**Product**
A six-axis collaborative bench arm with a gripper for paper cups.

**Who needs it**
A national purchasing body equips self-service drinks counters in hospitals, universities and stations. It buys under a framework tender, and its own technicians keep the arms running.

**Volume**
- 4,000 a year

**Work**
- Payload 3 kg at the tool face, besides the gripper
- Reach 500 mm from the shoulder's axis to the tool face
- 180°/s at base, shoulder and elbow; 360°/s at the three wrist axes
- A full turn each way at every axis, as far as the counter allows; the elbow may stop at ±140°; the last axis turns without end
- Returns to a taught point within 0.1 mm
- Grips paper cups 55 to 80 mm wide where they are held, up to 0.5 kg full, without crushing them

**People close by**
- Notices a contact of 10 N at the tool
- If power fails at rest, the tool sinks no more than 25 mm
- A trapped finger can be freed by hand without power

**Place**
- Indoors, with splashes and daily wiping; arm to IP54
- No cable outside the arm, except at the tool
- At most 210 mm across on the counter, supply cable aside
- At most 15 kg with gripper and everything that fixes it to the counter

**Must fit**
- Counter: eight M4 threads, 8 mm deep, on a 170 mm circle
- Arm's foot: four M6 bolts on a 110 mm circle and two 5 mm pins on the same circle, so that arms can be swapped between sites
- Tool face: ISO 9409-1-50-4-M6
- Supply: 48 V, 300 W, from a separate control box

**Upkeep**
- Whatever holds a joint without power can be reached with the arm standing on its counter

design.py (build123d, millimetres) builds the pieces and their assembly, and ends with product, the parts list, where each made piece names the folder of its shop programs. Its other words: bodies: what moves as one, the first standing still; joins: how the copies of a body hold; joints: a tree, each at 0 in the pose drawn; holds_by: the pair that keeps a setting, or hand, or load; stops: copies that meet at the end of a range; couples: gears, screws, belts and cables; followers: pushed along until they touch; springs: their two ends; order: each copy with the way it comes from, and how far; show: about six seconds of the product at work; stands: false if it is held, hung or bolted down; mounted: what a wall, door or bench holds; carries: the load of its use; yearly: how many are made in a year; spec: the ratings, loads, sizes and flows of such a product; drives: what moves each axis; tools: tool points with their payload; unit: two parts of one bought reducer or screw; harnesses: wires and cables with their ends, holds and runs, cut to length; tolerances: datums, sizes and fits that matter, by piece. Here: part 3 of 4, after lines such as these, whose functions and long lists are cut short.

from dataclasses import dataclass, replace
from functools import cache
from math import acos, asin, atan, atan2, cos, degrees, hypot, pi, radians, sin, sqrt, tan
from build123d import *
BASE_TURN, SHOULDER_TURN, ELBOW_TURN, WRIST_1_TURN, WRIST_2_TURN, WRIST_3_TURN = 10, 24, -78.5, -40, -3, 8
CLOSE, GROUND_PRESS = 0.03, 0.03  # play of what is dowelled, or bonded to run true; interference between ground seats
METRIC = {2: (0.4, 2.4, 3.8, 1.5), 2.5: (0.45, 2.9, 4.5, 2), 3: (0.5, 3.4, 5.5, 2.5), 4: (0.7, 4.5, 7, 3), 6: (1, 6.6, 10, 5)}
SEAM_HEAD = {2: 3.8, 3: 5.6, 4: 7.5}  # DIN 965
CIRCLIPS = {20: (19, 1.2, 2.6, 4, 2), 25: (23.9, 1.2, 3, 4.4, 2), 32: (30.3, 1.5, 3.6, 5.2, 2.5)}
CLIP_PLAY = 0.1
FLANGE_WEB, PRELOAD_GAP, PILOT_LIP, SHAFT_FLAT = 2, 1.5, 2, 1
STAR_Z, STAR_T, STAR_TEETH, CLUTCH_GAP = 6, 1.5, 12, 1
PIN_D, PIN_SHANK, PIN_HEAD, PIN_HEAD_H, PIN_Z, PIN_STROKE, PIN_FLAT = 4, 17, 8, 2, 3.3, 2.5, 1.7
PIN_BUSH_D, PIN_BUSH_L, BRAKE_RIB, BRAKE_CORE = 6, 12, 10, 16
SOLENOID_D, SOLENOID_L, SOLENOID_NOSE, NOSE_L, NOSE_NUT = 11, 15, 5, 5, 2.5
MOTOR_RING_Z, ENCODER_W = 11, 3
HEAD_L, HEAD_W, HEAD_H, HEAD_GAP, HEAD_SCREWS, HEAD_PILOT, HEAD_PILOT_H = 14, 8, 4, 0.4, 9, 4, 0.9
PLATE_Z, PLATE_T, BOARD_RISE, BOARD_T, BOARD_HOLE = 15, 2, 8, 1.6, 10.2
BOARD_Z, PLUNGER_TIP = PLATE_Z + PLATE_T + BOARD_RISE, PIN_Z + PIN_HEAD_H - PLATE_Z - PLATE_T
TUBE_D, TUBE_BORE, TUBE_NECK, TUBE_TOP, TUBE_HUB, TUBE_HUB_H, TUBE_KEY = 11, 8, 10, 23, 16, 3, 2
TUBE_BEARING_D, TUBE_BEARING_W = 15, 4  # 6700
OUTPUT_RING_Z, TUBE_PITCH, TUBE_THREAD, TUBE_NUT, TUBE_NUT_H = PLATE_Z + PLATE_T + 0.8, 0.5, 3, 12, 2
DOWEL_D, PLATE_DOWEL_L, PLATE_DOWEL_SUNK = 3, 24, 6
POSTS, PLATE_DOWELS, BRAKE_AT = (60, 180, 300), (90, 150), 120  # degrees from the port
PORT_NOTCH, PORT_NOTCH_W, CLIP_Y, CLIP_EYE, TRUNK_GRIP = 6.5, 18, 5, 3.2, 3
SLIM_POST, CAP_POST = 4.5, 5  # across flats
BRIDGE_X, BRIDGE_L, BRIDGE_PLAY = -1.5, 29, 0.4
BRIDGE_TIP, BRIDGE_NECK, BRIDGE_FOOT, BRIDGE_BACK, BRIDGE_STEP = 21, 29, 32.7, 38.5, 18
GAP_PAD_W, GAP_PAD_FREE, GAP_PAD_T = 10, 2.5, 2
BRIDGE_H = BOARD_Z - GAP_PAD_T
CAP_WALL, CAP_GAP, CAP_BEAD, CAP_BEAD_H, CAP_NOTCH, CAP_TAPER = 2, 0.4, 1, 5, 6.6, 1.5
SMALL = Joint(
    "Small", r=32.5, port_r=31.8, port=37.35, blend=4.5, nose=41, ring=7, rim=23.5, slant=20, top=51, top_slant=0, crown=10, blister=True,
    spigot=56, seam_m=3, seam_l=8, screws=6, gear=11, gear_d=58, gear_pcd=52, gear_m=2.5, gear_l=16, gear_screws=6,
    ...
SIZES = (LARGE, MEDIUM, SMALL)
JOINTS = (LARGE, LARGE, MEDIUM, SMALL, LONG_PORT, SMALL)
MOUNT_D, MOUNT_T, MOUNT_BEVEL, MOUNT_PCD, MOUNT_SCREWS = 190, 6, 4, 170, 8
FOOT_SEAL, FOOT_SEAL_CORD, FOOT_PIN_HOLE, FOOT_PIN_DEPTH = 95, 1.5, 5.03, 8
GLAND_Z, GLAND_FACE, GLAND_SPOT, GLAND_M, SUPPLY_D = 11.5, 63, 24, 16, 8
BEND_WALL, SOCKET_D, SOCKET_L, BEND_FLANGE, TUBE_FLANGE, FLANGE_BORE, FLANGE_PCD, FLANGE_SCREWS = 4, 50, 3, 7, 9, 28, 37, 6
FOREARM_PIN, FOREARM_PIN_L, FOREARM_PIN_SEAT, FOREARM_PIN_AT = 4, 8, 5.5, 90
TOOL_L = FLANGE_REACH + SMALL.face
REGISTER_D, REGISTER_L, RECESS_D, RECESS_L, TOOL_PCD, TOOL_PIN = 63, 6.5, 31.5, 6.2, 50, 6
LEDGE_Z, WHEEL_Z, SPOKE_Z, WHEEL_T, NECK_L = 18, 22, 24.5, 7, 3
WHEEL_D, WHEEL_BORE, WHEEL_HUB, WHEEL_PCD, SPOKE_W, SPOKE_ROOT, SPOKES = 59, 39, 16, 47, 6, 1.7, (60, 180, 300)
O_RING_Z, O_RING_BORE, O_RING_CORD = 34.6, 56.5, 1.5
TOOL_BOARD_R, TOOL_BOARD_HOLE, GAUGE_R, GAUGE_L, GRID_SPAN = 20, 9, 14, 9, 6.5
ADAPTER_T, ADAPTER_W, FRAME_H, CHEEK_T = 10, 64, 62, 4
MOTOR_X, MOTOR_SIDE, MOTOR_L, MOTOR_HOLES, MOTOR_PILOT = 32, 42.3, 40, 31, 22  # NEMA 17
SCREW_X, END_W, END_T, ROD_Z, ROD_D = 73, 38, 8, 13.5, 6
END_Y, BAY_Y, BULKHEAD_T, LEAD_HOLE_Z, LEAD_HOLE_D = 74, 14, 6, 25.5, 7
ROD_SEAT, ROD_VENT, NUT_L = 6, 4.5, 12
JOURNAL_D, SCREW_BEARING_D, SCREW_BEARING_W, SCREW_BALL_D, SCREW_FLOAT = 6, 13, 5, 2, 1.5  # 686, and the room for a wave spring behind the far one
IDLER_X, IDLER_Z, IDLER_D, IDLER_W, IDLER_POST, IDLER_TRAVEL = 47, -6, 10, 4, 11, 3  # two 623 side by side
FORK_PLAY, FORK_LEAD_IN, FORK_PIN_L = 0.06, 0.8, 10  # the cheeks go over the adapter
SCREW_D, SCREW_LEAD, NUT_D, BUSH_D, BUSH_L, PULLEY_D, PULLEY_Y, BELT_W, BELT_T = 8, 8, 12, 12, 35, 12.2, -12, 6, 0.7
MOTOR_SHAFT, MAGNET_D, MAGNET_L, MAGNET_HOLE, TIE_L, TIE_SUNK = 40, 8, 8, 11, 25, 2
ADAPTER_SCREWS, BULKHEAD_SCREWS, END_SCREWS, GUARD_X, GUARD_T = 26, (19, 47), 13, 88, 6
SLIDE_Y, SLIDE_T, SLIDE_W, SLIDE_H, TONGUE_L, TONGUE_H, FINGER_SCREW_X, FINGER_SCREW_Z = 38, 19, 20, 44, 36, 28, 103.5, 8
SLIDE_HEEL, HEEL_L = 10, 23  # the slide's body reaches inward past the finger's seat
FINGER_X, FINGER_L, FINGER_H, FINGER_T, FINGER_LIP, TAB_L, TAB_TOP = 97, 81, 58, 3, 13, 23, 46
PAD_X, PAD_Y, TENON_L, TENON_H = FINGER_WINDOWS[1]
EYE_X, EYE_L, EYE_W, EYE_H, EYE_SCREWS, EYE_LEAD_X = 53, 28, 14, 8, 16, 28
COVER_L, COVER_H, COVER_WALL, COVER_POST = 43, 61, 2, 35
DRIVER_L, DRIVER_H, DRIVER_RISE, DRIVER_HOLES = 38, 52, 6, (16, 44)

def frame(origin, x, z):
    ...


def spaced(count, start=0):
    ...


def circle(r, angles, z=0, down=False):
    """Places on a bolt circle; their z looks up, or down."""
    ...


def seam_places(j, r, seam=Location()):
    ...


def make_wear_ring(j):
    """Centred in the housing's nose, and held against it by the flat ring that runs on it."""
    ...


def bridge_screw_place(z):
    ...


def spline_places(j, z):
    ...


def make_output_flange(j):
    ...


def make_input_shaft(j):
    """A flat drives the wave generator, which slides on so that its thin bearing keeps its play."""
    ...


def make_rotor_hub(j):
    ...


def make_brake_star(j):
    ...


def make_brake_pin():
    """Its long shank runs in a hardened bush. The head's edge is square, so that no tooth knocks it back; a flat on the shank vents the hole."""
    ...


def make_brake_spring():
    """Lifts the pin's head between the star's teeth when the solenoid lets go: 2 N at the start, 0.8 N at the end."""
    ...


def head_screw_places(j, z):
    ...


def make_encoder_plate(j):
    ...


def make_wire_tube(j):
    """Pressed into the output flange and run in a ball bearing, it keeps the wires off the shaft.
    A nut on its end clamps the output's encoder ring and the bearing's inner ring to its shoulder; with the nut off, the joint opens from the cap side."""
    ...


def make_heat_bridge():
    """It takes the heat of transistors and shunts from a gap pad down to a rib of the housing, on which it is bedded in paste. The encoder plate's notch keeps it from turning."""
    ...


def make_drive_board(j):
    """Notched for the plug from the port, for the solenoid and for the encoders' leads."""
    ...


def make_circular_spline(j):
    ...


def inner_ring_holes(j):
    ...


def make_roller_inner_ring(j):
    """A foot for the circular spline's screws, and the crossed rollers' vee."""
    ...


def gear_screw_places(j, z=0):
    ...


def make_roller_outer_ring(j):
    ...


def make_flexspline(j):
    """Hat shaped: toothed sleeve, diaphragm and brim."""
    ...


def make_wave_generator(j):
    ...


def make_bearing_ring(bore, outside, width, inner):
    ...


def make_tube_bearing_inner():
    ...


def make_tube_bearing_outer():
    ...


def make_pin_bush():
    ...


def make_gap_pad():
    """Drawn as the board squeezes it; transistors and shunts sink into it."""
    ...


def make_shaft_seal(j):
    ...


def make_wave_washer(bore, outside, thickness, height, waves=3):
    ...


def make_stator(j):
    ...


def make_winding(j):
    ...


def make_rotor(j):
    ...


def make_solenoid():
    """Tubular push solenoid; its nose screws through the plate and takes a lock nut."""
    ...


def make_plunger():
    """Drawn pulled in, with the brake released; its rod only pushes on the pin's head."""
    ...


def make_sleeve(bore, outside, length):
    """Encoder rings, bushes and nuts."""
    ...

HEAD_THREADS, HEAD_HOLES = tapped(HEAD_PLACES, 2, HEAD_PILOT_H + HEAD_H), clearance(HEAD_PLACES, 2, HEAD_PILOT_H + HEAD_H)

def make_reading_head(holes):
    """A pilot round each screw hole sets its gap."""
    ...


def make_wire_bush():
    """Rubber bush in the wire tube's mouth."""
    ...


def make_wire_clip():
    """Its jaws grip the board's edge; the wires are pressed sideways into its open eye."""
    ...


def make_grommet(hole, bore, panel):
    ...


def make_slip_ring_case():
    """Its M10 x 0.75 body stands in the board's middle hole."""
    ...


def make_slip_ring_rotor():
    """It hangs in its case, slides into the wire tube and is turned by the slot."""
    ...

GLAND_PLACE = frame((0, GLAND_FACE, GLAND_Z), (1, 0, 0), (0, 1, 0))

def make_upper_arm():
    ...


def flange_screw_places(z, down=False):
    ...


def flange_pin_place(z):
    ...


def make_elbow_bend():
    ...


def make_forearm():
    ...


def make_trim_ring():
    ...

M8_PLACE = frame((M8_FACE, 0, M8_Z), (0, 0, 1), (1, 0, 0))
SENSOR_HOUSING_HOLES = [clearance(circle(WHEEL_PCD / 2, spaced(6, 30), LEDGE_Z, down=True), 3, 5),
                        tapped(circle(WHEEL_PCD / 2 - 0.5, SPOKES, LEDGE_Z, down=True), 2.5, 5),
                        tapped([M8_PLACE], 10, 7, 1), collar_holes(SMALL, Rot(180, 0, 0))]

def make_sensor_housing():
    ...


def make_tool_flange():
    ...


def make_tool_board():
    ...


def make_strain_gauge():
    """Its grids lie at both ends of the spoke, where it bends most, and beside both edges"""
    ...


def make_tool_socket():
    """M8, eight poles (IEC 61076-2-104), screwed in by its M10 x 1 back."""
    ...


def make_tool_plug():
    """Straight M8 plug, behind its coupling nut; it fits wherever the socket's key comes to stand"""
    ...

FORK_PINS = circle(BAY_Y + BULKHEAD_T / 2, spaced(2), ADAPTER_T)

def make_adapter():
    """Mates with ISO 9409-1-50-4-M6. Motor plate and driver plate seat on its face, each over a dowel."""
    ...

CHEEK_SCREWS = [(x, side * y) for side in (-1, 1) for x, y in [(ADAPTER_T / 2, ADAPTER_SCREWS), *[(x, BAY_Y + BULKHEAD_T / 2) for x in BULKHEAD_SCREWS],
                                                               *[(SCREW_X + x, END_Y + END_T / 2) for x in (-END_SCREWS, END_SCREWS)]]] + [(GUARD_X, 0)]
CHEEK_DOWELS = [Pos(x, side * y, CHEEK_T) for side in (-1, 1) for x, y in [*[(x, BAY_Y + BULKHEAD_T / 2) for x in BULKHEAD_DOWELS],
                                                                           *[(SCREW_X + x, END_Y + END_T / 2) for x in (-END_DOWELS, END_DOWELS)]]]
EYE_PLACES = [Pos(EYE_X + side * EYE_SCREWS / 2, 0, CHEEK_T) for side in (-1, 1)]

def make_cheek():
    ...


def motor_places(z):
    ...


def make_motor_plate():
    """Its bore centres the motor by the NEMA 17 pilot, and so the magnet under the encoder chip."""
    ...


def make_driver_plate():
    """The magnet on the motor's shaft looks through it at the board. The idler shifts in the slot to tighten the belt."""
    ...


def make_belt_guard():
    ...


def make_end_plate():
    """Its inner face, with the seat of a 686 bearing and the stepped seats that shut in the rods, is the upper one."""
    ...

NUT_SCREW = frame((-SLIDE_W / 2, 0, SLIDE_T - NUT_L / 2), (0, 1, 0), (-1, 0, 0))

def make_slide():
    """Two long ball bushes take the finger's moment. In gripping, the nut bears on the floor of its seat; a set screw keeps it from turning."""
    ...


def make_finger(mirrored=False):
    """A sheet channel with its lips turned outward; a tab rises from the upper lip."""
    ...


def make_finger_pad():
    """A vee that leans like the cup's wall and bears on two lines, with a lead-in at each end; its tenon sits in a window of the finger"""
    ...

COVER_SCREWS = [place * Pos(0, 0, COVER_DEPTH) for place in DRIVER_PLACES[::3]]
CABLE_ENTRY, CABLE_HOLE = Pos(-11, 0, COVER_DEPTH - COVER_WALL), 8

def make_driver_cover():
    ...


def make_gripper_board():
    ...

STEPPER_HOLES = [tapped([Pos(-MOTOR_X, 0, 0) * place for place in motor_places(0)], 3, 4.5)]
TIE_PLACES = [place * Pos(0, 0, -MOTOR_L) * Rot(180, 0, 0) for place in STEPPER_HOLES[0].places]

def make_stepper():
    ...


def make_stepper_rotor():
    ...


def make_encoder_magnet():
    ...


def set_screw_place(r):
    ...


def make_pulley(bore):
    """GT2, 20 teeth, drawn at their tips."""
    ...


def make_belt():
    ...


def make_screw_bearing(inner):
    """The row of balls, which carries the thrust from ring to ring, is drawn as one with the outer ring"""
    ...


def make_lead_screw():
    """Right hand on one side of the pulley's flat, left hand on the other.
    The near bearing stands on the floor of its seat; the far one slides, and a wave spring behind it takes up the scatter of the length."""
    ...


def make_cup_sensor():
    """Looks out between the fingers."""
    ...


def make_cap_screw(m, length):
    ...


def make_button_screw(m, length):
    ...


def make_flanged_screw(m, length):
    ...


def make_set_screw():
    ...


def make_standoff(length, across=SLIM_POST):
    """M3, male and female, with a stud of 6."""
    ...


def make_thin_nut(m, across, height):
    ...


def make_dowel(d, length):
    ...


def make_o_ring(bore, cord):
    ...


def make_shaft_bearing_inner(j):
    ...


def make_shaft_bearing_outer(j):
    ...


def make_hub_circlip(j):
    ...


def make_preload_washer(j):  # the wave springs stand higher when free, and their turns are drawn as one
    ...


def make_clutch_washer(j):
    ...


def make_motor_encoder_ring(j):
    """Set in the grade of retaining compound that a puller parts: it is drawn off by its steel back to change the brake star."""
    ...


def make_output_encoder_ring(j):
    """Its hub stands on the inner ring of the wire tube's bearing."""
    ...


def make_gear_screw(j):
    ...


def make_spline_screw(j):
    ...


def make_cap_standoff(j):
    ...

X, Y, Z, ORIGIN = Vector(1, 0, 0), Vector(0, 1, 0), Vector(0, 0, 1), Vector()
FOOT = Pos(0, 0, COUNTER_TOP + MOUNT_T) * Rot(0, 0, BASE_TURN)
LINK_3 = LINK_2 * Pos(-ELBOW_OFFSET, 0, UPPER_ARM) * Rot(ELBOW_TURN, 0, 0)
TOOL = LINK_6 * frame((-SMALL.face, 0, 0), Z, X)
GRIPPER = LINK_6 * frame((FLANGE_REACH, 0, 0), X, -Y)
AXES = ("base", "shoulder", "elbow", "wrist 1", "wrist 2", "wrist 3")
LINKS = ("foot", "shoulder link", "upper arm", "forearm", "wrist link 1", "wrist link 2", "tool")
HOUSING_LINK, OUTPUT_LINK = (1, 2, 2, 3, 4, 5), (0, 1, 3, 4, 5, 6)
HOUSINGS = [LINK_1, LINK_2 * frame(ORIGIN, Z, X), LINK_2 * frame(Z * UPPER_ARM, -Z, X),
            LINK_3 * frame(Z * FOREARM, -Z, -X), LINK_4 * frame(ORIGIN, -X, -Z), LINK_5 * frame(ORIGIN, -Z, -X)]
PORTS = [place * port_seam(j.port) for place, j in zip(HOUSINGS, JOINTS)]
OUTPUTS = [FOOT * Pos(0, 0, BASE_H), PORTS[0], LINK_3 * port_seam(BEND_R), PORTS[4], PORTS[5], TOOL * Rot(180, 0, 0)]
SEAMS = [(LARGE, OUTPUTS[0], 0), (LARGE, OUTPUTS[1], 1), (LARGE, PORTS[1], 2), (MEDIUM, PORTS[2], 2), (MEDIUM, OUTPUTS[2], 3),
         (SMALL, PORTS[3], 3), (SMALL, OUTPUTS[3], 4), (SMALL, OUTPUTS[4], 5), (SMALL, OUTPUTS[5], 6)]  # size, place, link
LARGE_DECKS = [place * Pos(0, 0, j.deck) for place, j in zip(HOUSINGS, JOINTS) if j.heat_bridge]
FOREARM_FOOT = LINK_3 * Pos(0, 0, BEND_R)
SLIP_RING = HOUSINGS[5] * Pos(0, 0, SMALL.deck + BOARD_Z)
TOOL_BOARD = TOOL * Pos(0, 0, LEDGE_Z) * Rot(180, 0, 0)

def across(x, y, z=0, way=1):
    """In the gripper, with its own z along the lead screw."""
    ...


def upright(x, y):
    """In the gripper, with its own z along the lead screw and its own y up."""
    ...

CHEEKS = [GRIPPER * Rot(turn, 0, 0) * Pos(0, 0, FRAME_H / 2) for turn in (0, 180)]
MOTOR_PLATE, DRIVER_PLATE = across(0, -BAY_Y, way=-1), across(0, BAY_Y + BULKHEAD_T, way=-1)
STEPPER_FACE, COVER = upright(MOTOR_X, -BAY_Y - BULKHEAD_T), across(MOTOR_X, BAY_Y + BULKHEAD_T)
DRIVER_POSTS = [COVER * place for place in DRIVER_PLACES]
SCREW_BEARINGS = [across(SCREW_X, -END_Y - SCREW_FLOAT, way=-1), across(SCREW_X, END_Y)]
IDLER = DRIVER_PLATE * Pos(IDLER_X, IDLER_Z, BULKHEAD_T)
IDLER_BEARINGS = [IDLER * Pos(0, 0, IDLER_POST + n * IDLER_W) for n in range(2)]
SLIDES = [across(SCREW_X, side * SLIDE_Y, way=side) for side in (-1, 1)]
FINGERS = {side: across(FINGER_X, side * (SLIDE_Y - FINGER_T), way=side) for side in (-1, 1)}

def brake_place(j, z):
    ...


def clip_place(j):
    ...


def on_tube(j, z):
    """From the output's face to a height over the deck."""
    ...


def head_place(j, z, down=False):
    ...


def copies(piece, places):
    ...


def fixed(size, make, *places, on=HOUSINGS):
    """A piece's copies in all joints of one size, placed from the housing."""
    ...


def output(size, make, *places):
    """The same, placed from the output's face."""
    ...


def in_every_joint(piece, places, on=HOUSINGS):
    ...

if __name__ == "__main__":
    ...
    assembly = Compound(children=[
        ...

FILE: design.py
        *fixed(SMALL, make_wear_ring, Pos(0, 0, -SMALL.nose)),  # Small wear ring
        *output(SMALL, make_output_flange),  # Small output flange
        *output(SMALL, make_wire_tube),  # Small wire tube
        *output(SMALL, make_shaft_seal, Pos(0, 0, FLANGE_WEB)),  # Small front seal
        *output(SMALL, make_preload_washer, Pos(0, 0, FLANGE_WEB + SMALL.seal_w)),  # Small preload washer
        *output(SMALL, make_shaft_bearing_outer, Pos(0, 0, SMALL.flange_h - SMALL.bearing_w)),  # Small front bearing outer ring
        *output(SMALL, make_shaft_bearing_inner, Pos(0, 0, SMALL.flange_h - SMALL.bearing_w)),  # Small front bearing inner ring
        *output(SMALL, make_circular_spline, Pos(0, 0, SMALL.flange_h)),  # Small circular spline
        *output(SMALL, make_roller_inner_ring, Pos(0, 0, SMALL.flange_h)),  # Small crossed roller inner ring
        *output(SMALL, make_spline_screw, *spline_places(SMALL, SMALL.spline_sunk)),  # Small spline screw
        *fixed(SMALL, make_roller_outer_ring, Pos(0, 0, SMALL.gear_z)),  # Small crossed roller outer ring
        *fixed(SMALL, make_flexspline, Pos(0, 0, SMALL.gear_z)),  # Small flexspline
        *fixed(SMALL, make_gear_screw, *gear_screw_places(SMALL, SMALL.gear_z)),  # Small gear screw
        *fixed(SMALL, make_wave_generator, Pos(0, 0, SMALL.gear_z)),  # Small wave generator
        *fixed(SMALL, make_input_shaft, Pos(0, 0, SMALL.gear_z)),  # Small input shaft
        *fixed(SMALL, make_shaft_bearing_outer, Pos(0, 0, SMALL.seat)),  # Small rear bearing outer ring
        *fixed(SMALL, make_shaft_bearing_inner, Pos(0, 0, SMALL.seat)),  # Small rear bearing inner ring
        *fixed(SMALL, make_shaft_seal, Pos(0, 0, SMALL.seal_z)),  # Small rear seal
        *fixed(SMALL, make_stator, Pos(0, 0, SMALL.stack_z)),  # Small stator
        *fixed(SMALL, make_winding, Pos(0, 0, SMALL.stack_z)),  # Small winding
        *fixed(SMALL, make_rotor, Pos(0, 0, SMALL.stack_z)),  # Small rotor
        *fixed(SMALL, make_rotor_hub, Pos(0, 0, SMALL.deck)),  # Small rotor hub
        *fixed(SMALL, make_brake_star, Pos(0, 0, SMALL.deck + STAR_Z)),  # Small brake star
        *fixed(SMALL, make_clutch_washer, Pos(0, 0, SMALL.deck + STAR_Z + STAR_T - 0.2)),  # Small clutch wave washer
        *fixed(SMALL, make_hub_circlip, Pos(0, 0, SMALL.deck + STAR_Z + STAR_T + CLUTCH_GAP)),  # Small circlip
        *fixed(SMALL, make_motor_encoder_ring, Pos(0, 0, SMALL.deck + MOTOR_RING_Z)),  # Small motor encoder ring
        *output(SMALL, make_output_encoder_ring, on_tube(SMALL, OUTPUT_RING_Z)),  # Small output encoder ring
        *fixed(SMALL, make_encoder_plate, Pos(0, 0, SMALL.deck + PLATE_Z)),  # Small encoder plate
        *fixed(SMALL, make_drive_board, Pos(0, 0, SMALL.deck + BOARD_Z)),  # Small drive board
        *fixed(SMALL, make_cap_standoff, *circle(SMALL.post_r, POSTS, SMALL.deck + BOARD_Z + BOARD_T)),  # Small cap standoff
        *copies(make_heat_bridge(), LARGE_DECKS),  # Heat bridge
        *copies(make_gap_pad(), [deck * Pos(0, 0, BRIDGE_H) for deck in LARGE_DECKS]),  # Gap pad
        *copies(make_cap_screw(2.5, 25), [deck * bridge_screw_place(BRIDGE_STEP) for deck in LARGE_DECKS]),  # Heat bridge screw
        *in_every_joint(make_pin_bush(), lambda j: brake_place(j, 0)),  # Brake pin bush
        *in_every_joint(make_brake_pin(), lambda j: brake_place(j, PIN_Z)),  # Brake pin
        *in_every_joint(make_brake_spring(), lambda j: brake_place(j, 0)),  # Brake spring
        *in_every_joint(make_solenoid(), lambda j: brake_place(j, PLATE_Z + PLATE_T)),  # Solenoid
        *in_every_joint(make_plunger(), lambda j: brake_place(j, PLATE_Z + PLATE_T)),  # Solenoid plunger
        *in_every_joint(make_thin_nut(SOLENOID_NOSE, 8, NOSE_NUT), lambda j: brake_place(j, PLATE_Z - NOSE_NUT)),  # Solenoid nut
        *in_every_joint(make_reading_head(HEAD_THREADS), lambda j: head_place(j, PLATE_Z, down=True)),  # Motor encoder head
        *in_every_joint(make_reading_head(HEAD_HOLES), lambda j: head_place(j, PLATE_Z + PLATE_T)),  # Output encoder head
        *in_every_joint(make_cap_screw(2, 10), lambda j: head_screw_places(j, j.deck + PLATE_Z + PLATE_T + HEAD_H)),  # Encoder screw
        *in_every_joint(make_dowel(DOWEL_D, PLATE_DOWEL_L), lambda j: circle(j.post_r, PLATE_DOWELS, j.deck - PLATE_DOWEL_SUNK)),  # Plate dowel
        *in_every_joint(make_standoff(PLATE_Z), lambda j: circle(j.post_r, POSTS, j.deck)),  # Plate standoff
        *in_every_joint(make_standoff(BOARD_RISE), lambda j: circle(j.post_r, POSTS, j.deck + PLATE_Z + PLATE_T)),  # Board standoff
        *in_every_joint(make_button_screw(3, 6), lambda j: circle(j.post_r, POSTS, j.boss_z + CAP_WALL)),  # Cap screw
        *in_every_joint(make_tube_bearing_outer(), lambda j: [Pos(0, 0, j.deck + OUTPUT_RING_Z - TUBE_BEARING_W)]),  # Tube bearing outer ring
        *in_every_joint(make_tube_bearing_inner(), lambda j: [on_tube(j, OUTPUT_RING_Z - TUBE_BEARING_W)], OUTPUTS),  # Tube bearing inner ring
        *in_every_joint(make_thin_nut(TUBE_NECK, TUBE_NUT, TUBE_NUT_H), lambda j: [on_tube(j, OUTPUT_RING_Z + ENCODER_W)], OUTPUTS),  # Encoder nut
        *in_every_joint(make_wire_bush(), lambda j: [Pos(0, 0, -TUBE_HUB_H)], OUTPUTS),  # Wire bush
        *in_every_joint(make_wire_clip(), lambda j: [clip_place(j)]),  # Wire clip
        *in_every_joint(make_grommet(BOARD_HOLE, TRUNK_GRIP, BOARD_T), lambda j: [Pos(0, 0, j.deck + BOARD_Z)], HOUSINGS[:5]),  # Board grommet
        SLIP_RING * make_slip_ring_case(),  # Slip ring case-1
        OUTPUTS[5] * on_tube(SMALL, BOARD_Z) * make_slip_ring_rotor(),  # Slip ring rotor-1
        SLIP_RING * Pos(0, 0, BOARD_T) * make_thin_nut(10, 12, 2),  # Slip ring nut-1
        PORTS[1] * make_upper_arm(),  # Upper arm tube-1
        LINK_3 * make_elbow_bend(),  # Elbow bend-1
        FOREARM_FOOT * make_trim_ring(),  # Trim ring-1
        FOREARM_FOOT * make_forearm(),  # Forearm tube-1
        FOREARM_FOOT * flange_pin_place(-SOCKET_L - FOREARM_PIN_L / 2)[0] * make_dowel(FOREARM_PIN, FOREARM_PIN_L),  # Forearm pin-1
        *copies(make_cap_screw(4, 16), [FOREARM_FOOT * place for place in flange_screw_places(TUBE_FLANGE - SOCKET_L)]),  # Forearm screw
        TOOL * make_sensor_housing(),  # Sensor housing-1
        TOOL * make_tool_flange(),  # Tool flange-1
        TOOL * Pos(0, 0, O_RING_Z) * make_o_ring(O_RING_BORE, O_RING_CORD),  # Flange seal-1
        *copies(make_cap_screw(3, 10), [TOOL * place for place in SENSOR_HOUSING_HOLES[0].places]),  # Sensor screw
        *copies(make_strain_gauge(), [TOOL * Rot(0, 0, angle) * Pos(GAUGE_R, 0, SPOKE_Z) for angle in SPOKES]),  # Strain gauge
        TOOL_BOARD * make_tool_board(),  # Tool board-1
        *copies(make_cap_screw(2.5, 5), [TOOL * place * Pos(0, 0, BOARD_T) for place in SENSOR_HOUSING_HOLES[1].places]),  # Tool board screw

        TOOL * M8_PLACE * make_tool_socket(),  # Tool socket-1
        TOOL * M8_PLACE * Pos(0, 0, 3) * make_tool_plug(),  # Tool plug-1
        TOOL * M8_PLACE * Pos(0, 0, 4) * make_sleeve(8, 10, 10),  # Tool plug nut-1
        TOOL * Pos(0, 0, TOOL_L) * make_adapter(),  # Gripper adapter-1
        TOOL * Pos(TOOL_PCD / 2, 0, TOOL_L - 6) * make_dowel(TOOL_PIN, 12),  # Tool pin-1
        *copies(make_cap_screw(6, 10), [TOOL * place for place in circle(TOOL_PCD / 2, spaced(4, 45), TOOL_L + ADAPTER_T - 6.2)]),  # Adapter bolt
        *copies(make_dowel(DOWEL_D, FORK_PIN_L), [TOOL * Pos(0, 0, TOOL_L - FORK_PIN_L / 2) * place for place in FORK_PINS]),  # Adapter dowel
        *copies(make_cheek(), CHEEKS),  # Gripper cheek
        *copies(make_dowel(DOWEL_D, 2 * CHEEK_T), [cheek * place * Pos(0, 0, -2 * CHEEK_T) for cheek in CHEEKS for place in CHEEK_DOWELS]),  # Frame dowel
        *copies(make_cap_screw(3, 10), [cheek * Pos(x, y, CHEEK_T) for cheek in CHEEKS for x, y in CHEEK_SCREWS if abs(y) < ADAPTER_SCREWS]),  # Cheek screw
        *copies(make_button_screw(3, 10), [cheek * Pos(x, y, CHEEK_T) for cheek in CHEEKS for x, y in CHEEK_SCREWS if abs(y) > END_Y]),  # End plate screw
        *copies(make_button_screw(3, 10), [cheek * Pos(x, y, CHEEK_T) for cheek in CHEEKS for x, y in CHEEK_SCREWS if x < ADAPTER_T]),  # Adapter screw
        MOTOR_PLATE * make_motor_plate(),  # Motor plate-1
        DRIVER_PLATE * make_driver_plate(),  # Driver plate-1
        *copies(make_sleeve(LEAD_HOLE_D - 2, LEAD_HOLE_D + 0.4, BULKHEAD_T), [plate * Pos(MOTOR_X, LEAD_HOLE_Z) for plate in (MOTOR_PLATE, DRIVER_PLATE)]),  # Lead bush
        GRIPPER * frame((GUARD_X - GUARD_T / 2, 0, 0), Y, X) * make_belt_guard(),  # Belt guard-1
        *copies(make_end_plate(), [across(SCREW_X, side * (END_Y + END_T), way=-side) for side in (-1, 1)]),  # End plate
        *copies(make_screw_bearing(inner=False), SCREW_BEARINGS),  # Screw bearing outer ring
        *copies(make_screw_bearing(inner=True), SCREW_BEARINGS),  # Screw bearing inner ring
        SCREW_BEARINGS[1] * Pos(0, 0, SCREW_BEARING_W - 0.15) * make_wave_washer(SCREW_BEARING_D - 2.3, SCREW_BEARING_D - 0.3, 0.8, SCREW_FLOAT + 0.3),  # Spindle wave washer-1
        *copies(make_dowel(ROD_D - 0.02, 2 * (END_Y + ROD_SEAT)), [across(SCREW_X, -END_Y - ROD_SEAT, z) for z in (-ROD_Z, ROD_Z)]),  # Guide rod
        upright(SCREW_X, 0) * make_lead_screw(),  # Lead screw-1
        *copies(make_slide(), SLIDES),  # Gripper slide
        *copies(make_sleeve(SCREW_D + 0.1, NUT_D - 0.02, NUT_L), [slide * Pos(0, 0, SLIDE_T - NUT_L) for slide in SLIDES]),  # Lead nut
        *copies(make_set_screw(), [slide * NUT_SCREW for slide in SLIDES]),  # Nut set screw
        *copies(make_sleeve(ROD_D + 0.02, BUSH_D - CLOSE, BUSH_L), [slide * Pos(0, y, SLIDE_T - BUSH_L) for slide in SLIDES for y in (-ROD_Z, ROD_Z)]),  # Slide bush
        FINGERS[-1] * make_finger(),  # Near finger-1
        FINGERS[1] * make_finger(mirrored=True),  # Far finger-1
        *copies(make_finger_pad(), [FINGERS[side] * frame((PAD_X, -side * PAD_Y, 0), X * side, -Z) for side in (-1, 1)]),  # Finger pad
        *copies(make_button_screw(4, 10), [across(FINGER_SCREW_X, side * (SLIDE_Y - FINGER_T), z, -side) for side in (-1, 1) for z in (-FINGER_SCREW_Z, FINGER_SCREW_Z)]),  # Finger screw
        STEPPER_FACE * make_stepper(),  # Stepper motor-1
        STEPPER_FACE * make_stepper_rotor(),  # Stepper rotor-1
        *copies(make_button_screw(3, TIE_L), [STEPPER_FACE * place * Pos(0, 0, -TIE_SUNK) for place in TIE_PLACES]),  # Stepper tie screw
        STEPPER_FACE * Pos(0, 0, MOTOR_SHAFT) * make_encoder_magnet(),  # Encoder magnet-1
        *copies(make_flanged_screw(3, 10), [MOTOR_PLATE * place * Rot(180, 0, 0) for place in motor_places(0)]),  # Motor screw
        upright(MOTOR_X, PULLEY_Y) * make_pulley(5),  # Motor pulley-1
        upright(SCREW_X, PULLEY_Y) * make_pulley(SCREW_D),  # Screw pulley-1
        *copies(make_set_screw(), [upright(x, PULLEY_Y) * set_screw_place(d / 2 + 3.5) for x, d in ((MOTOR_X, 5), (SCREW_X, SCREW_D))]),  # Pulley set screw
        across(0, PULLEY_Y + 8 + BELT_W, way=-1) * make_belt(),  # Belt-1
        IDLER * make_thin_nut(3, 5.5, IDLER_POST),  # Idler post-1
        IDLER * Pos(0, 0, -BULKHEAD_T) * Rot(180, 0, 0) * make_flanged_screw(3, 10),  # Idler clamp screw-1
        *copies(make_bearing_ring(3, IDLER_D, IDLER_W, inner=False), IDLER_BEARINGS),  # Idler bearing outer ring
        *copies(make_bearing_ring(3, IDLER_D, IDLER_W, inner=True), IDLER_BEARINGS),  # Idler bearing inner ring
        IDLER_BEARINGS[1] * Pos(0, 0, IDLER_W) * make_cap_screw(3, 12),  # Idler screw-1
        *copies(make_standoff(DRIVER_RISE), DRIVER_POSTS),  # Driver standoff
        COVER * Pos(0, 0, DRIVER_RISE) * make_gripper_board(),  # Gripper board-1
        *copies(make_button_screw(3, 6), [place * Pos(0, 0, DRIVER_RISE + BOARD_T) for place in DRIVER_POSTS[1:3]]),  # Gripper board screw
        *copies(make_standoff(COVER_POST, CAP_POST), [place * Pos(0, 0, DRIVER_RISE + BOARD_T) for place in DRIVER_POSTS[::3]]),  # Cover standoff
        COVER * make_driver_cover(),  # Driver cover-1
        *copies(make_button_screw(3, 6), [COVER * place for place in COVER_SCREWS]),  # Cover screw
        COVER * CABLE_ENTRY * make_grommet(CABLE_HOLE, 4.4, COVER_WALL),  # Cover grommet-1
        CHEEKS[0] * Pos(EYE_X, 0, CHEEK_T) * make_cup_sensor(),  # Cup sensor-1
        *copies(make_button_screw(3, 12), [CHEEKS[0] * place * Pos(0, 0, EYE_H) for place in EYE_PLACES]),  # Cup sensor screw
    ])


# ---------------------------------------------------------------- the product

HOUSING_NAMES = ("Large housing-1", "Large housing-2", "Medium housing-1", "Small housing-1", "Long port housing-1", "Small housing-2")
GREY, BLUE, BRIGHT = "#8d8986 paint", "#b9d9e6 plastic", "aluminium"
RATIO, EFFICIENCY = 101, 0.7  # a gear sold as 100 to 1, with its flexspline held; warm, without seals
LIP_FRICTION = 0.018  # N on each mm of a springless seal's lip
# Gear: kind, torque rated at 2000 rpm, greatest average and repeated peak, grams of its five parts, degrees a second.
# Motor: torque and amps without end, grams of stack, winding and rotor
GEARS = {"Large": ("high-torque hat set", 31, 51, 70, (70, 205, 190, 57, 38), 180),
         "Medium": ("slim hat set", 24, 39, 54, (62, 114, 77, 38, 50), 180),  # catalogue teeth in rings, bearing and brim that are made to order
         "Small": ("hat set", 5, 8.9, 11, (26, 75, 80, 23, 11), 360)}
MOTORS = {"Large": (0.77, 7.2, 109, 82, 86), "Medium": (0.42, 4.4, 69, 43, 49), "Small": (0.15, 2.7, 45, 35, 21)}


def rating(j):
    """Without end a joint gives what the weaker of motor and gear bears; the two shaft seals drag on the motor."""
    _, _, average, peak, _, speed = GEARS[j.name]
    drag = LIP_FRICTION * pi * j.shaft_d ** 2 / 1000
    return {"rated": min(average, round((MOTORS[j.name][0] - drag) * RATIO * EFFICIENCY, 1)), "peak": peak, "speed": speed}


def of(k, *names):
    """Copies in joint k: a name in small letters is a piece that comes in three sizes."""
    count = sum(j.name == JOINTS[k].name for j in JOINTS[:k + 1])
    found = [HOUSING_NAMES[k] if n == "housing" else f"{n}-{k + 1}" if n[0].isupper() else f"{JOINTS[k].name} {n}-{count}" for n in names]
    return found if len(found) > 1 else found[0]


def several(name, count, lot=1):
    return [f"{name}-{(lot - 1) * count + n + 1}" for n in range(count)]


def set_of(k, name, count):
    piece, _, lot = of(k, name).rpartition("-")
    return several(piece, count, int(lot))


def seam_copies(s):
    """The flat ring and the screws of a seam."""
    j = SEAMS[s][0]
    lot = sum(size is j for size, _, _ in SEAMS[:s + 1])
    return [f"{j.name} flat ring-{lot}", *several(f"{j.name} seam screw", j.screws, lot)]


def at(place, *point):
    return [round(v, 3) for v in (place * Pos(*point or (0, 0, 0))).position]


def way(place, direction=Z):
    return [round(v, 6) for v in (place * Pos(direction)).position - place.position]


def made(material, finish, *names, **more):
    return {name: {"folder": name.lower().replace(" ", "_"), "material": material, "finish": finish, **more} for name in names}


def unit(name, material, finish, grams, **more):
    return {"bought": name, "material": material, "finish": finish, "grams": round(grams, 2), **more}


def thread(male, d, pitch, z0, z1):
    return {"male": male, "d": d, "pitch": pitch, "from": [0, 0, z0], "to": [0, 0, z1]}


def threads(patterns):
    return [{"male": False, "d": h.tap, "pitch": h.pitch, "from": at(p), "to": at(p, 0, 0, -h.tap_depth)} for h in patterns for p in h.places]


def standoff(length, across=SLIM_POST):
    return unit(f"slim brass spacer pillar M3, {length} long with a stud of 6, {across} across flats", "brass", "brass", 0.007 * across ** 2 * length,
                threads=[thread(True, 3, 0.5, 0, -6), thread(False, 3, 0.5, length, max(length - 6, 1))])


def circlip(shaft):
    groove, thickness, back, *_ = CIRCLIPS[shaft]
    return unit(f"shaft circlip DIN 471 {shaft} x {thickness}, groove {groove} x {thickness + CLIP_PLAY:.1f}", "spring steel", "blackened steel",
                0.021 * shaft * thickness * back, flexible=True)


def countersunk(m, length):
    return unit(f"countersunk screw DIN 965 M{m} x {length}, pre-coated", "steel", "zinc steel", m * m * length / 150,
                threads=[thread(True, m, METRIC[m][0], (m - SEAM_HEAD[m]) / 2, -length)])


def sized_pieces(j):
    (kind, rated, _, peak, grams, _), (torque, amps, stack, winding, rotor) = GEARS[j.name], MOTORS[j.name]
    width, thickness, turns, preload = j.preload
    gear = f"strain wave reducer, {kind} {j.gear} with sealed crossed roller bearing, 100 to 1, {rated} N m"
    motor = f"frameless torque motor {j.stator_d} x {j.stack}, bore {j.rotor_bore}, {torque} N m at {amps} A, for a 48 V drive"
    seal = unit(f"springless low-friction shaft seal {j.shaft_d} x {j.seal_d} x {j.seal_w}, NBR", "rubber NBR", "black rubber", j.shaft_d / 10)
    pieces = {
        "circular spline": unit(gear, "ductile iron", "grey steel", grams[0]),
        "crossed roller inner ring": unit(gear, "bearing steel", "ground steel", grams[1], threads=threads(inner_ring_holes(j))),
        "crossed roller outer ring": unit(gear, "bearing steel", "ground steel", grams[2]),
        "flexspline": unit(gear, "alloy steel", "bright steel", grams[3]),
        "wave generator": unit(gear, "bearing steel", "bright steel", grams[4]),
        "stator": unit(motor, "laminated silicon steel", "steel", stack),
        "winding": unit(motor, "copper, potted", "copper", winding),
        "rotor": unit(motor, "steel ring with neodymium magnets", "nickel", rotor),
        **{f"{end} bearing {ring} ring": {"bought": f"BEARING {j.bearing}"} for end in ("front", "rear") for ring in ("inner", "outer")},
        "front seal": seal,
        "rear seal": seal,
        "preload washer": unit(f"nested wave spring for a {j.bearing_d} mm bearing, 3 waves, {turns} turns of {width} x {thickness}, {preload} N at {PRELOAD_GAP} high",
                               "spring steel", "bright steel", j.bearing_d * width * thickness * turns / 43, flexible=True),
        "clutch wave washer": unit(f"wave spring washer for a {j.star_bore} mm shaft, {j.clutch_t} thick, {j.clutch_force} N at {CLUTCH_GAP} high",
                                   "spring steel", "bright steel", j.star_bore * j.clutch_t / 12, flexible=True),
        "circlip": circlip(j.star_bore),
        "motor encoder ring": unit(f"magnetic encoder ring {j.encoder_d}, bore {j.encoder_bore}, incremental", "stainless steel with ferrite rim", "dark grey steel", j.encoder_d ** 2 / 150),
        "output encoder ring": unit(f"magnetic encoder ring {j.encoder_d}, bore {TUBE_NECK}, absolute", "stainless steel with ferrite rim", "dark grey steel", j.encoder_d / 2),
        "gear screw": {"bought": f"ISO4762 M{j.gear_m}x{j.gear_l}"},
        "spline screw": {"bought": f"ISO4762 M{j.spline_m}x{j.spline_l}"},
        "seam screw": countersunk(j.seam_m, j.seam_l),
        "cap standoff": standoff(j.cap_post, CAP_POST),
    }
    return {
        **made("aluminium A380", GREY, f"{j.name} housing"),
        **made("PC-ABS", BLUE, f"{j.name} cap"),
        **made("rubber NBR", "black rubber", f"{j.name} flat ring"),
        **made("foam", "black rubber", f"{j.name} cap gasket"),  # closed-cell chloroprene
        **made("acetal (POM)", "#dcdcd8 plastic", f"{j.name} wear ring"),
        **made("aluminium 6061-T6", BRIGHT, f"{j.name} wire tube"),
        **made("aluminium 7075-T6", BRIGHT, f"{j.name} output flange"),
        **made("alloy steel 42CrMo4", "bright steel", f"{j.name} input shaft"),
        **made("steel C45", "bright steel", f"{j.name} rotor hub"),
        **made("spring steel", "steel", f"{j.name} brake star"),
        **made("galvanised steel DX51D", "zinc steel", f"{j.name} encoder plate"),
        **made("FR4", "green", f"{j.name} drive board"),
        **{f"{j.name} {name}": piece for name, piece in pieces.items()},
    }


SOLENOID = f"tubular push solenoid {SOLENOID_D} x {SOLENOID_L}, conical pole, 12 V, 1 W continuous, pulled in with 48 V, stroke {PIN_STROKE}"
TUBE_BEARING = f"ball bearing 6700ZZ, {TUBE_NECK} x {TUBE_BEARING_D} x {TUBE_BEARING_W}"
SLIP_RING_UNIT = "capsule slip ring, 4 ways, 2 A, 60 V, M10 x 0.75 body"
STEPPER = f"NEMA stepper motor 17, 42 x 40, D shaft 5 x {MOTOR_SHAFT}, 0.42 N m at 1.7 A"
LEAD_SCREW = f"lead screw Tr{SCREW_D} x {SCREW_LEAD} (P2), four starts, right and left hand, ends machined, with two bronze nuts"
PLUG = "circular cable plug M8 A, 8 pins, straight, 30 V, 1.5 A"
STANDARD = {"Base pin": "ISO2338 5x12", "Base bolt": "ISO4762 M6x20", "Cable gland": f"GLAND M{GLAND_M}", "Earth screw": "ISO4762 M4x8",
            "Encoder screw": "ISO4762 M2x10", "Solenoid nut": "ISO4035 M5x0.5", "Flange seal": f"ORING {O_RING_BORE}x{O_RING_CORD}", "Sensor screw": "ISO4762 M3x10",
            "Tool board screw": "ISO4762 M2.5x5", "Tool pin": "ISO2338 6x12", "Adapter bolt": "ISO4762 M6x10", "Cheek screw": "ISO4762 M3x10",
            "Adapter screw": "ISO7380 M3x10", "Screw bearing outer ring": "BEARING 686", "Screw bearing inner ring": "BEARING 686", "Finger screw": "ISO7380 M4x10",
            "Nut set screw": "ISO4026 M3x4", "Pulley set screw": "ISO4026 M3x4", "Gripper board screw": "ISO7380 M3x6", "Cover screw": "ISO7380 M3x6",
            "Cup sensor screw": "ISO7380 M3x12", "End plate screw": "ISO7380 M3x10", "Foot seal": f"ORING {FOOT_SEAL}x{FOOT_SEAL_CORD}",
            "Plate dowel": f"ISO2338 {DOWEL_D}x{PLATE_DOWEL_L}", "Frame dowel": f"ISO2338 {DOWEL_D}x{2 * CHEEK_T}",
            "Forearm pin": f"ISO2338 {FOREARM_PIN}x{FOREARM_PIN_L}", "Forearm screw": "ISO4762 M4x16", "Heat bridge screw": "ISO4762 M2.5x25",
            "Adapter dowel": f"ISO2338 {DOWEL_D}x{FORK_PIN_L}", "Idler screw": "ISO4762 M3x12", "Idler bearing outer ring": "BEARING 623", "Idler bearing inner ring": "BEARING 623"}
PIECES = {
    **made("stainless steel 304", "stainless steel", "Mounting plate"),
    **made("aluminium 5052-H32", BRIGHT, "Near finger", "Far finger"),
    **made("aluminium 6061-T6", BRIGHT, "Base", "Upper arm tube", "Forearm tube", "Sensor housing", "Gripper adapter", "Gripper cheek",
           "Motor plate", "Driver plate", "Belt guard", "End plate", "Gripper slide"),
    **made("aluminium 7075-T6", BRIGHT, "Tool flange"),
    **made("aluminium 6063-T6", BRIGHT, "Heat bridge"),
    **made("aluminium A380", GREY, "Long port housing"),
    **made("aluminium A356", GREY, "Elbow bend"),
    **made("rubber NBR", "black rubber", "Trim ring"),
    **made("silicone", "black rubber", "Finger pad"),
    **made("alloy steel 42CrMo4", "bright steel", "Brake pin"),
    **made("spring steel", "steel", "Brake spring"),
    **made("PC-ABS", "#b8b8bc plastic", "Driver cover"),
    **made("FR4", "green", "Tool board", "Gripper board"),
    **{name: piece for j in SIZES for name, piece in sized_pieces(j).items()},
    **{name: {"bought": standard} for name, standard in STANDARD.items()},
    "Counter screw": {"bought": "ISO10642 M4x12", "finish": "stainless steel"},
    "Solenoid": unit(SOLENOID, "steel and copper", "zinc steel", 8, threads=[thread(True, SOLENOID_NOSE, 0.5, 0, -NOSE_L)]),
    "Solenoid plunger": unit(SOLENOID, "nickel-plated steel", "steel", 1.4),
    "Brake pin bush": unit(f"thin-walled guide bush {PIN_D} x {PIN_BUSH_D} x {PIN_BUSH_L}, 60 HRC, ground", "hardened tool steel", "ground steel", 1.5),
    "Gap pad": unit(f"soft thermal gap pad {BRIDGE_L} x {GAP_PAD_W} x {GAP_PAD_FREE}, 5 W/mK, insulating", "silicone", "#8f9fb0 plastic", 2),
    "Encoder nut": unit(f"thin nut M{TUBE_NECK} x {TUBE_PITCH}, {TUBE_NUT} across flats", "nickel-plated brass", "nickel", 0.8,
                        threads=[thread(False, TUBE_NECK, TUBE_PITCH, 0, TUBE_NUT_H)]),
    "Tube bearing outer ring": unit(TUBE_BEARING, "bearing steel", "bright steel", 1.2),
    "Tube bearing inner ring": unit(TUBE_BEARING, "bearing steel", "bright steel", 0.7),
    "Motor encoder head": unit("magnetic encoder reading head, incremental, 3.3 V, with leads", "potted circuit board", "black plastic", 1.5,
                               threads=threads([HEAD_THREADS])),
    "Output encoder head": unit("magnetic encoder reading head, absolute 19 bit SSI, 3.3 V, with leads", "potted circuit board", "black plastic", 1.5),
    "Plate standoff": standoff(PLATE_Z),
    "Board standoff": standoff(BOARD_RISE),
    "Driver standoff": standoff(DRIVER_RISE),
    "Cover standoff": standoff(COVER_POST, CAP_POST),
    "Cap screw": unit("button head sealing screw M3 x 6, with an O-ring let into its head", "stainless steel", "stainless steel", 0.5, threads=[thread(True, 3, 0.5, 0, -6)]),
    **{name: unit("flanged button head screw ISO 7380-2 M3 x 10", "steel", "zinc steel", 0.8, threads=[thread(True, 3, 0.5, 0, -10)]) for name in ("Motor screw", "Idler clamp screw")},
    "Idler post": unit(f"steel spacer pillar M3, {IDLER_POST} long, threaded through, 5.5 across flats", "steel", "zinc steel", 1.7, threads=[thread(False, 3, 0.5, 0, IDLER_POST)]),
    "Spindle wave washer": unit(f"crest-to-crest wave spring for a {SCREW_BEARING_D} mm bearing, 4 turns of 1 x 0.2, 12 N/mm, 18 N at {SCREW_FLOAT} high",
                                "spring steel", "bright steel", 0.25, flexible=True),
    "Wire bush": unit("rubber cable bush for an 8 mm hole, bore 5.4, 6 long", "rubber", "black rubber", 0.3),
    "Lead bush": unit("rubber cable bush for a 7 mm hole, bore 5, 6 long", "rubber", "black rubber", 0.1),
    "Wire clip": unit("open edge clip for a 1.6 mm board and a bundle of 3 to 4 mm", "pa66", "black plastic", 0.07, flexible=True),
    "Board grommet": unit("slit rubber strain relief grommet for a 10 mm hole, a bundle of 3 to 4 mm, 1.6 mm panel", "rubber", "black rubber", 0.6, flexible=True),
    "Cover grommet": unit("rubber strain relief grommet for an 8 mm hole, 4.5 mm cable, 2 mm panel", "rubber", "black rubber", 0.4, flexible=True),
    "Slip ring case": unit(SLIP_RING_UNIT, "plastic with gold contacts", "black plastic", 3, threads=[thread(True, 10, 0.75, 0, 8)]),
    "Slip ring rotor": unit(SLIP_RING_UNIT, "plastic with gold rings", "black plastic", 2),
    "Slip ring nut": unit("panel nut M10 x 0.75, 12 across flats", "nylon", "black plastic", 0.2, threads=[thread(False, 10, 0.75, 0, 2)]),
    "Strain gauge": unit("foil strain gauge matched to aluminium, two full bridges of 1000 ohm, with leads", "polyimide", "#c8862c plastic", 0.05),
    "Tool socket": unit("circular panel socket M8 A, 8 poles, 30 V, 1.5 A, with leads", "nickel-plated brass", "nickel", 6,
                        threads=[thread(True, 10, 1, 0, -4.5), thread(True, 8, 1, 3, 9.5)]),
    "Tool plug": unit(PLUG, "pa66", "black plastic", 3),
    "Tool plug nut": unit(PLUG, "nickel-plated brass", "nickel", 2.5, threads=[thread(False, 8, 1, 0, 5.5)]),
    "Guide rod": unit(f"hardened and ground stainless shaft {ROD_D} g6 x {2 * (END_Y + ROD_SEAT)}", "hardened stainless steel", "ground steel", 35),
    "Lead screw": unit(LEAD_SCREW, "stainless steel", "steel", 53),
    "Lead nut": unit(LEAD_SCREW, "bronze", "bronze", 7),
    "Slide bush": unit(f"long linear ball bearing LM6LUU, {ROD_D} x {BUSH_D} x {BUSH_L}", "bearing steel", "bright steel", 16),
    "Stepper motor": unit(STEPPER, "aluminium, steel and copper", BRIGHT, 215, threads=threads(STEPPER_HOLES)),
    "Stepper rotor": unit(STEPPER, "steel", "steel", 67),
    "Stepper tie screw": unit(STEPPER, "steel", "blackened steel", 1.5),
    "Encoder magnet": unit(f"encoder magnet, magnetised across, in a cap {MAGNET_D} x {MAGNET_L} for a 5 mm shaft", "aluminium and samarium cobalt", BRIGHT, 1.2),
    **{name: unit(f"timing pulley GT2, 20 teeth, 6 mm belt, bore {bore}", "aluminium", BRIGHT, 6,
                  threads=[{"male": False, "d": 3, "pitch": 0.5, "from": at(set_screw_place(bore / 2)), "to": at(set_screw_place(8))}])
       for name, bore in (("Motor pulley", 5), ("Screw pulley", SCREW_D))},
    "Belt": unit("timing belt GT2, 124 long, 6 wide", "rubber", "black rubber", 1, flexible=True),
    "Cup sensor": unit("diffuse photoelectric sensor 28 x 14 x 8, 24 V, NPN, with leads", "PBT", "#a9a9ad plastic", 8),
}


def housing_side(k):
    return [*of(k, "housing", "cap", "cap gasket", "wear ring", "crossed roller outer ring", "flexspline", "rear bearing outer ring", "rear seal", "stator", "winding",
                "encoder plate", "drive board", "Brake spring", "Solenoid", "Solenoid nut", "Motor encoder head", "Output encoder head", "Wire clip",
                "Tube bearing outer ring", "Brake pin bush"),
            *of(k, "Heat bridge", "Heat bridge screw", "Gap pad") * JOINTS[k].heat_bridge,
            *set_of(k, "gear screw", JOINTS[k].gear_screws), *set_of(k, "Encoder screw", 2), *set_of(k, "Plate dowel", 2),
            *[copy for name in ("Plate standoff", "Board standoff", "cap standoff", "Cap screw") for copy in set_of(k, name, 3)],
            *([of(k, "Board grommet")] if k < 5 else ["Slip ring case-1", "Slip ring nut-1"])]


def output_side(k):
    return [*of(k, "output flange", "wire tube", "front seal", "preload washer", "front bearing outer ring", "circular spline", "crossed roller inner ring",
                "output encoder ring", "Tube bearing inner ring", "Encoder nut", "Wire bush"), *set_of(k, "spline screw", JOINTS[k].screws)]


def rotor_side(k):
    return of(k, "input shaft", "wave generator", "front bearing inner ring", "rear bearing inner ring", "rotor hub", "rotor", "clutch wave washer",
              "circlip", "motor encoder ring")


def finger_side(n, finger):
    return [f"Gripper slide-{n}", f"Lead nut-{n}", f"Nut set screw-{n}", *several("Slide bush", 2, n), finger, f"Finger pad-{n}", *several("Finger screw", 2, n)]


TOOL_COPIES = {"Slip ring rotor": 1, "Sensor housing": 1, "Tool flange": 1, "Flange seal": 1, "Sensor screw": 6, "Strain gauge": 3, "Tool board": 1, "Tool board screw": 3,
               "Tool socket": 1, "Tool plug": 1, "Tool plug nut": 1, "Gripper adapter": 1, "Tool pin": 1, "Adapter bolt": 4, "Gripper cheek": 2, "Cheek screw": 10, "End plate screw": 8,
               "Adapter screw": 4, "Motor plate": 1, "Driver plate": 1, "Lead bush": 2, "Belt guard": 1, "End plate": 2, "Screw bearing outer ring": 2, "Guide rod": 2,
               "Stepper motor": 1, "Stepper tie screw": 4, "Motor screw": 4, "Belt": 1, "Driver standoff": 4, "Gripper board": 1, "Gripper board screw": 2, "Driver cover": 1,
               "Cover standoff": 2, "Cover screw": 2, "Cover grommet": 1, "Cup sensor": 1, "Cup sensor screw": 2, "Frame dowel": 2 * len(CHEEK_DOWELS),
               "Adapter dowel": 2, "Spindle wave washer": 1, "Idler post": 1, "Idler clamp screw": 1, "Idler screw": 1, "Idler bearing inner ring": 2}
STRUCTURE = {2: ["Upper arm tube-1"], 3: ["Elbow bend-1", "Trim ring-1", "Forearm tube-1", "Forearm pin-1", *several("Forearm screw", FLANGE_SCREWS)],
             6: [copy for name, count in TOOL_COPIES.items() for copy in several(name, count)]}
BODIES = {
    **{name: [*STRUCTURE.get(n, []),
              *[copy for k in range(6) if HOUSING_LINK[k] == n for copy in housing_side(k)],
              *[copy for k in range(6) if OUTPUT_LINK[k] == n for copy in output_side(k)],
              *[copy for s, seam in enumerate(SEAMS) if seam[2] == n for copy in seam_copies(s)]] for n, name in enumerate(LINKS)},
    **{f"{axis} rotor": rotor_side(k) for k, axis in enumerate(AXES)},
    **{f"{axis} brake star": [of(k, "brake star")] for k, axis in enumerate(AXES)},
    **{f"{axis} plunger": [of(k, "Solenoid plunger")] for k, axis in enumerate(AXES)},
    **{f"{axis} brake pin": [of(k, "Brake pin")] for k, axis in enumerate(AXES)},
    "near finger": finger_side(1, "Near finger-1"),
    "far finger": finger_side(2, "Far finger-1"),
    "lead screw": ["Lead screw-1", "Screw pulley-1", "Pulley set screw-2", *several("Screw bearing inner ring", 2)],
    "gripper rotor": ["Stepper rotor-1", "Motor pulley-1", "Pulley set screw-1", "Encoder magnet-1"],
    **{f"idler {n}": [f"Idler bearing outer ring-{n}"] for n in (1, 2)},
}

# The shaft bearings' outer rings slide in their seats, and the preload washer holds both against their shoulders; the tube bearing's slides in the encoder plate.
# Round seats are glued with retaining compound
JOINT_JOINS = [("rear seal", "housing", "press"), ("stator", "housing", "glue"), ("front seal", "output flange", "press"), ("Wire bush", "wire tube", "press"),
               ("wire tube", "output flange", "press"), ("Brake pin bush", "housing", "glue"), ("wave generator", "input shaft", "glue"), ("cap gasket", "cap", "glue"),
               ("front bearing inner ring", "input shaft", "press"), ("rear bearing inner ring", "input shaft", "press"), ("rotor hub", "input shaft", "press"),
               ("rotor", "rotor hub", "glue"), ("motor encoder ring", "rotor hub", "glue"), ("circlip", "rotor hub", "snap"), ("Wire clip", "drive board", "clamp")]
JOINS = [
    *[[*of(k, a, b), how] for k in range(6) for a, b, how in JOINT_JOINS],
    *[[*of(k, "Board grommet", "drive board"), "snap"] for k in range(5)],
    *[[*of(k, "Gap pad", "Heat bridge"), "glue"] for k, j in enumerate(JOINTS) if j.heat_bridge],
    *[[pin, "Mounting plate-1", "press"] for pin in several("Base pin", 2)],
    *[[pin, of(k, "housing"), "press"] for k in range(6) for pin in set_of(k, "Plate dowel", 2)],
    *[[pin, f"Gripper cheek-{n}", "press"] for n in (1, 2) for pin in several("Frame dowel", len(CHEEK_DOWELS), n)],
    ["Forearm pin-1", "Elbow bend-1", "press"],
    ["Encoder magnet-1", "Stepper rotor-1", "glue"],
    ["Tool pin-1", "Tool flange-1", "press"],
    *[[pin, "Gripper adapter-1", "press"] for pin in several("Adapter dowel", 2)],
    *[[gauge, "Tool flange-1", "glue"] for gauge in several("Strain gauge", 3)],
    *[[bush, f"Gripper slide-{n}", "glue"] for n in (1, 2) for bush in several("Slide bush", 2, n)],
    *[[f"Screw bearing inner ring-{n}", "Lead screw-1", "press"] for n in (1, 2)],  # a push fit on the j5 journals, held to their shoulders by the wave spring
    ["Lead bush-1", "Motor plate-1", "press"], ["Lead bush-2", "Driver plate-1", "press"], ["Cover grommet-1", "Driver cover-1", "snap"],
    ["Finger pad-1", "Near finger-1", "glue"], ["Finger pad-2", "Far finger-1", "glue"],  # with silicone adhesive
]

ELBOW_FOLD = 160  # the elbow's module turns 360 each way, but from here on the wrist meets the shoulder
RANGES = ([-360, 360], [-360, 360], [-ELBOW_FOLD - ELBOW_TURN, ELBOW_FOLD - ELBOW_TURN], [-360, 360], [-360, 360], None)
GRIP = [SLIDE_Y + SLIDE_T - END_Y, SLIDE_Y - SLIDE_HEEL - BAY_Y - BULKHEAD_T]


def motion(name, kind, on, moves, place, travel=None):
    return {"name": name, "type": kind, "on": on, "moves": moves, "at": at(place), "axis": way(place), **({"range": travel} if travel else {})}


def brake_at(k, z=0):
    return HOUSINGS[k] * brake_place(JOINTS[k], z)[0]


def put(names, place, direction=Z, travel=60):
    return {"put": [names] if isinstance(names, str) else names, "from": way(place, direction), "travel": travel}


def group(name, first, *steps):
    return {"group": name, "steps": [{"put": [first] if isinstance(first, str) else first}, *steps]}


def joint_steps(k):
    """A joint is built and tested on the bench: the rear seal, gear, wear ring and output flange from the output side, all else from the cap side.
    The hub is pressed on before the output flange closes the joint, with an anvil under the shaft's end, so that no bearing takes the force."""
    j, name = JOINTS[k], AXES[k]
    above, below = (lambda names: put(names, HOUSINGS[k], Z, 90)), (lambda names: put(names, HOUSINGS[k], -Z, 100))
    return [
        group(f"{name} gear", of(k, "flexspline", "crossed roller outer ring", "crossed roller inner ring", "circular spline", "wave generator"), above(of(k, "input shaft")),
              below(of(k, "front bearing outer ring", "front bearing inner ring")), above(of(k, "rear bearing outer ring", "rear bearing inner ring"))),
        group(f"{name} output", of(k, "output flange"), *[above(copy) for copy in of(k, "front seal", "wire tube", "preload washer")], below(of(k, "Wire bush"))),
        group(f"{name} hub", of(k, "rotor hub"), below(of(k, "rotor")), *[above(copy) for copy in of(k, "brake star", "clutch wave washer", "circlip", "motor encoder ring")]),
        group(f"{name} plate", of(k, "encoder plate"), above(of(k, "Solenoid", "Solenoid plunger")),
              below(of(k, "Solenoid nut")), below(of(k, "Motor encoder head")), above(of(k, "Output encoder head")), above(set_of(k, "Encoder screw", 2))),
        group(f"{name} board", of(k, "drive board"), put(of(k, "Wire clip"), HOUSINGS[k], X, 20),
              *([above(of(k, "Board grommet"))] if k < 5 else [below(["Slip ring case-1", "Slip ring rotor-1"]), above("Slip ring nut-1")])),
        group(f"{name} joint", of(k, "housing"), below(of(k, "rear seal")), above(set_of(k, "Plate dowel", 2)), above(of(k, "Brake pin bush")), above(of(k, "stator", "winding")),
              below(f"@{name} gear"), below(set_of(k, "gear screw", j.gear_screws)), above(f"@{name} hub"),
              below(of(k, "wear ring")), below(f"@{name} output"), below(set_of(k, "spline screw", j.screws)),
              above(of(k, "Brake spring")), above(of(k, "Brake pin")), above(set_of(k, "Plate standoff", 3)), above(f"@{name} plate"),
              above(set_of(k, "Board standoff", 3)), above(of(k, "Tube bearing outer ring", "Tube bearing inner ring")), above(of(k, "output encoder ring")), above(of(k, "Encoder nut")),
              *[above(copy) for copy in of(k, "Heat bridge", "Heat bridge screw", "Gap pad") if j.heat_bridge],
              above(f"@{name} board"), above(set_of(k, "cap standoff", 3))),
        group(f"{name} cap", of(k, "cap"), below(of(k, "cap gasket"))),
    ]


def seam_steps(s, comes, direction=Z):
    """The next module is plugged in and screwed all round. The endless flat ring waits stretched on the barrel, and is slid over the screws"""
    (j, seam, _), (ring, *screws) = SEAMS[s], seam_copies(s)
    return [put(comes, seam, direction, 30), *[put(screw, place, Z, 15) for screw, place in zip(screws, seam_places(j, 0, seam))], {"put": [ring], "in_place": "opened"}]


def finger_steps(n, side, finger):
    inward = Y * -side
    return group(f"finger {n}", f"Gripper slide-{n}", put([f"Lead nut-{n}", *several("Slide bush", 2, n)], GRIPPER, -inward), put(f"Nut set screw-{n}", GRIPPER, -X),
                 put(finger, GRIPPER, inward), put(several("Finger screw", 2, n), GRIPPER, inward), put(f"Finger pad-{n}", GRIPPER, inward))


def dowel_steps(ends):
    """Through the cheeks into the end plates, or into the two plates of the belt's bay."""
    return [put([pin for pin, place in zip(several("Frame dowel", len(CHEEK_DOWELS), n + 1), CHEEK_DOWELS) if (abs(place.position.Y) > END_Y) == ends], cheek)
            for n, cheek in enumerate(CHEEKS)]


def end_plate_steps(n, side):
    return group(f"end {n}", f"End plate-{n}", *[put("Spindle wave washer-1", GRIPPER, -Y)] * (side > 0),
                 put([f"Screw bearing outer ring-{n}", f"Screw bearing inner ring-{n}"], GRIPPER, Y * -side))


ORDER = [
    {"put": ["Mounting plate-1"]}, put(several("Counter screw", MOUNT_SCREWS), FOOT), put(several("Base pin", 2), FOOT),
    group("foot", "Base-1", put("Cable gland-1", FOOT * GLAND_PLACE), put(several("Earth screw", 2), FOOT, -Z), put("Foot seal-1", FOOT, -Z)),
    put("@foot", FOOT), put(several("Base bolt", 4), FOOT, Z, 110),
    *[step for k in range(6) for step in joint_steps(k)],
    group("tube", "Forearm tube-1", put("Trim ring-1", LINK_3, -Z)),
    group("forearm", "Elbow bend-1", put("Forearm pin-1", LINK_3), put("@tube", LINK_3), put(several("Forearm screw", FLANGE_SCREWS), LINK_3, Z, 150)),
    group("spring body", "Tool flange-1", put(several("Strain gauge", 3), TOOL, -Z), {"put": ["Flange seal-1"], "in_place": "opened"}),
    group("sensor", "Sensor housing-1", put("@spring body", TOOL), put(several("Sensor screw", 6), TOOL, -Z), put("Tool board-1", TOOL, -Z),
          put(several("Tool board screw", 3), TOOL, -Z), put("Tool socket-1", TOOL, X)),

    *seam_steps(0, "@base joint"), *seam_steps(1, "@shoulder joint"), *seam_steps(2, "Upper arm tube-1"), *seam_steps(3, "@elbow joint", -Z),
    *seam_steps(4, "@forearm", -Z), *seam_steps(5, "@wrist 1 joint", -Z), *seam_steps(6, "@wrist 2 joint", -Z), *seam_steps(7, "@wrist 3 joint", -Z),
    *seam_steps(8, "@sensor", -Z),
    *[put(names, HOUSINGS[k]) for k in range(6) for names in (f"@{AXES[k]} cap", set_of(k, "Cap screw", 3))],
    finger_steps(1, -1, "Near finger-1"), finger_steps(2, 1, "Far finger-1"), end_plate_steps(1, -1), end_plate_steps(2, 1),
    group("spindle", "Lead screw-1", put("Screw pulley-1", GRIPPER, -Y, 100), put("Pulley set screw-2", GRIPPER)),
    group("cover", "Driver cover-1", put("Cover grommet-1", COVER)),
    group("idler", "Idler post-1", *[put([f"Idler bearing outer ring-{n}", f"Idler bearing inner ring-{n}"], IDLER) for n in (1, 2)], put("Idler screw-1", IDLER)),
    group("driver", "Driver plate-1", put("Lead bush-2", COVER), put(several("Driver standoff", 4), COVER), put("@idler", IDLER), put("Idler clamp screw-1", COVER)),
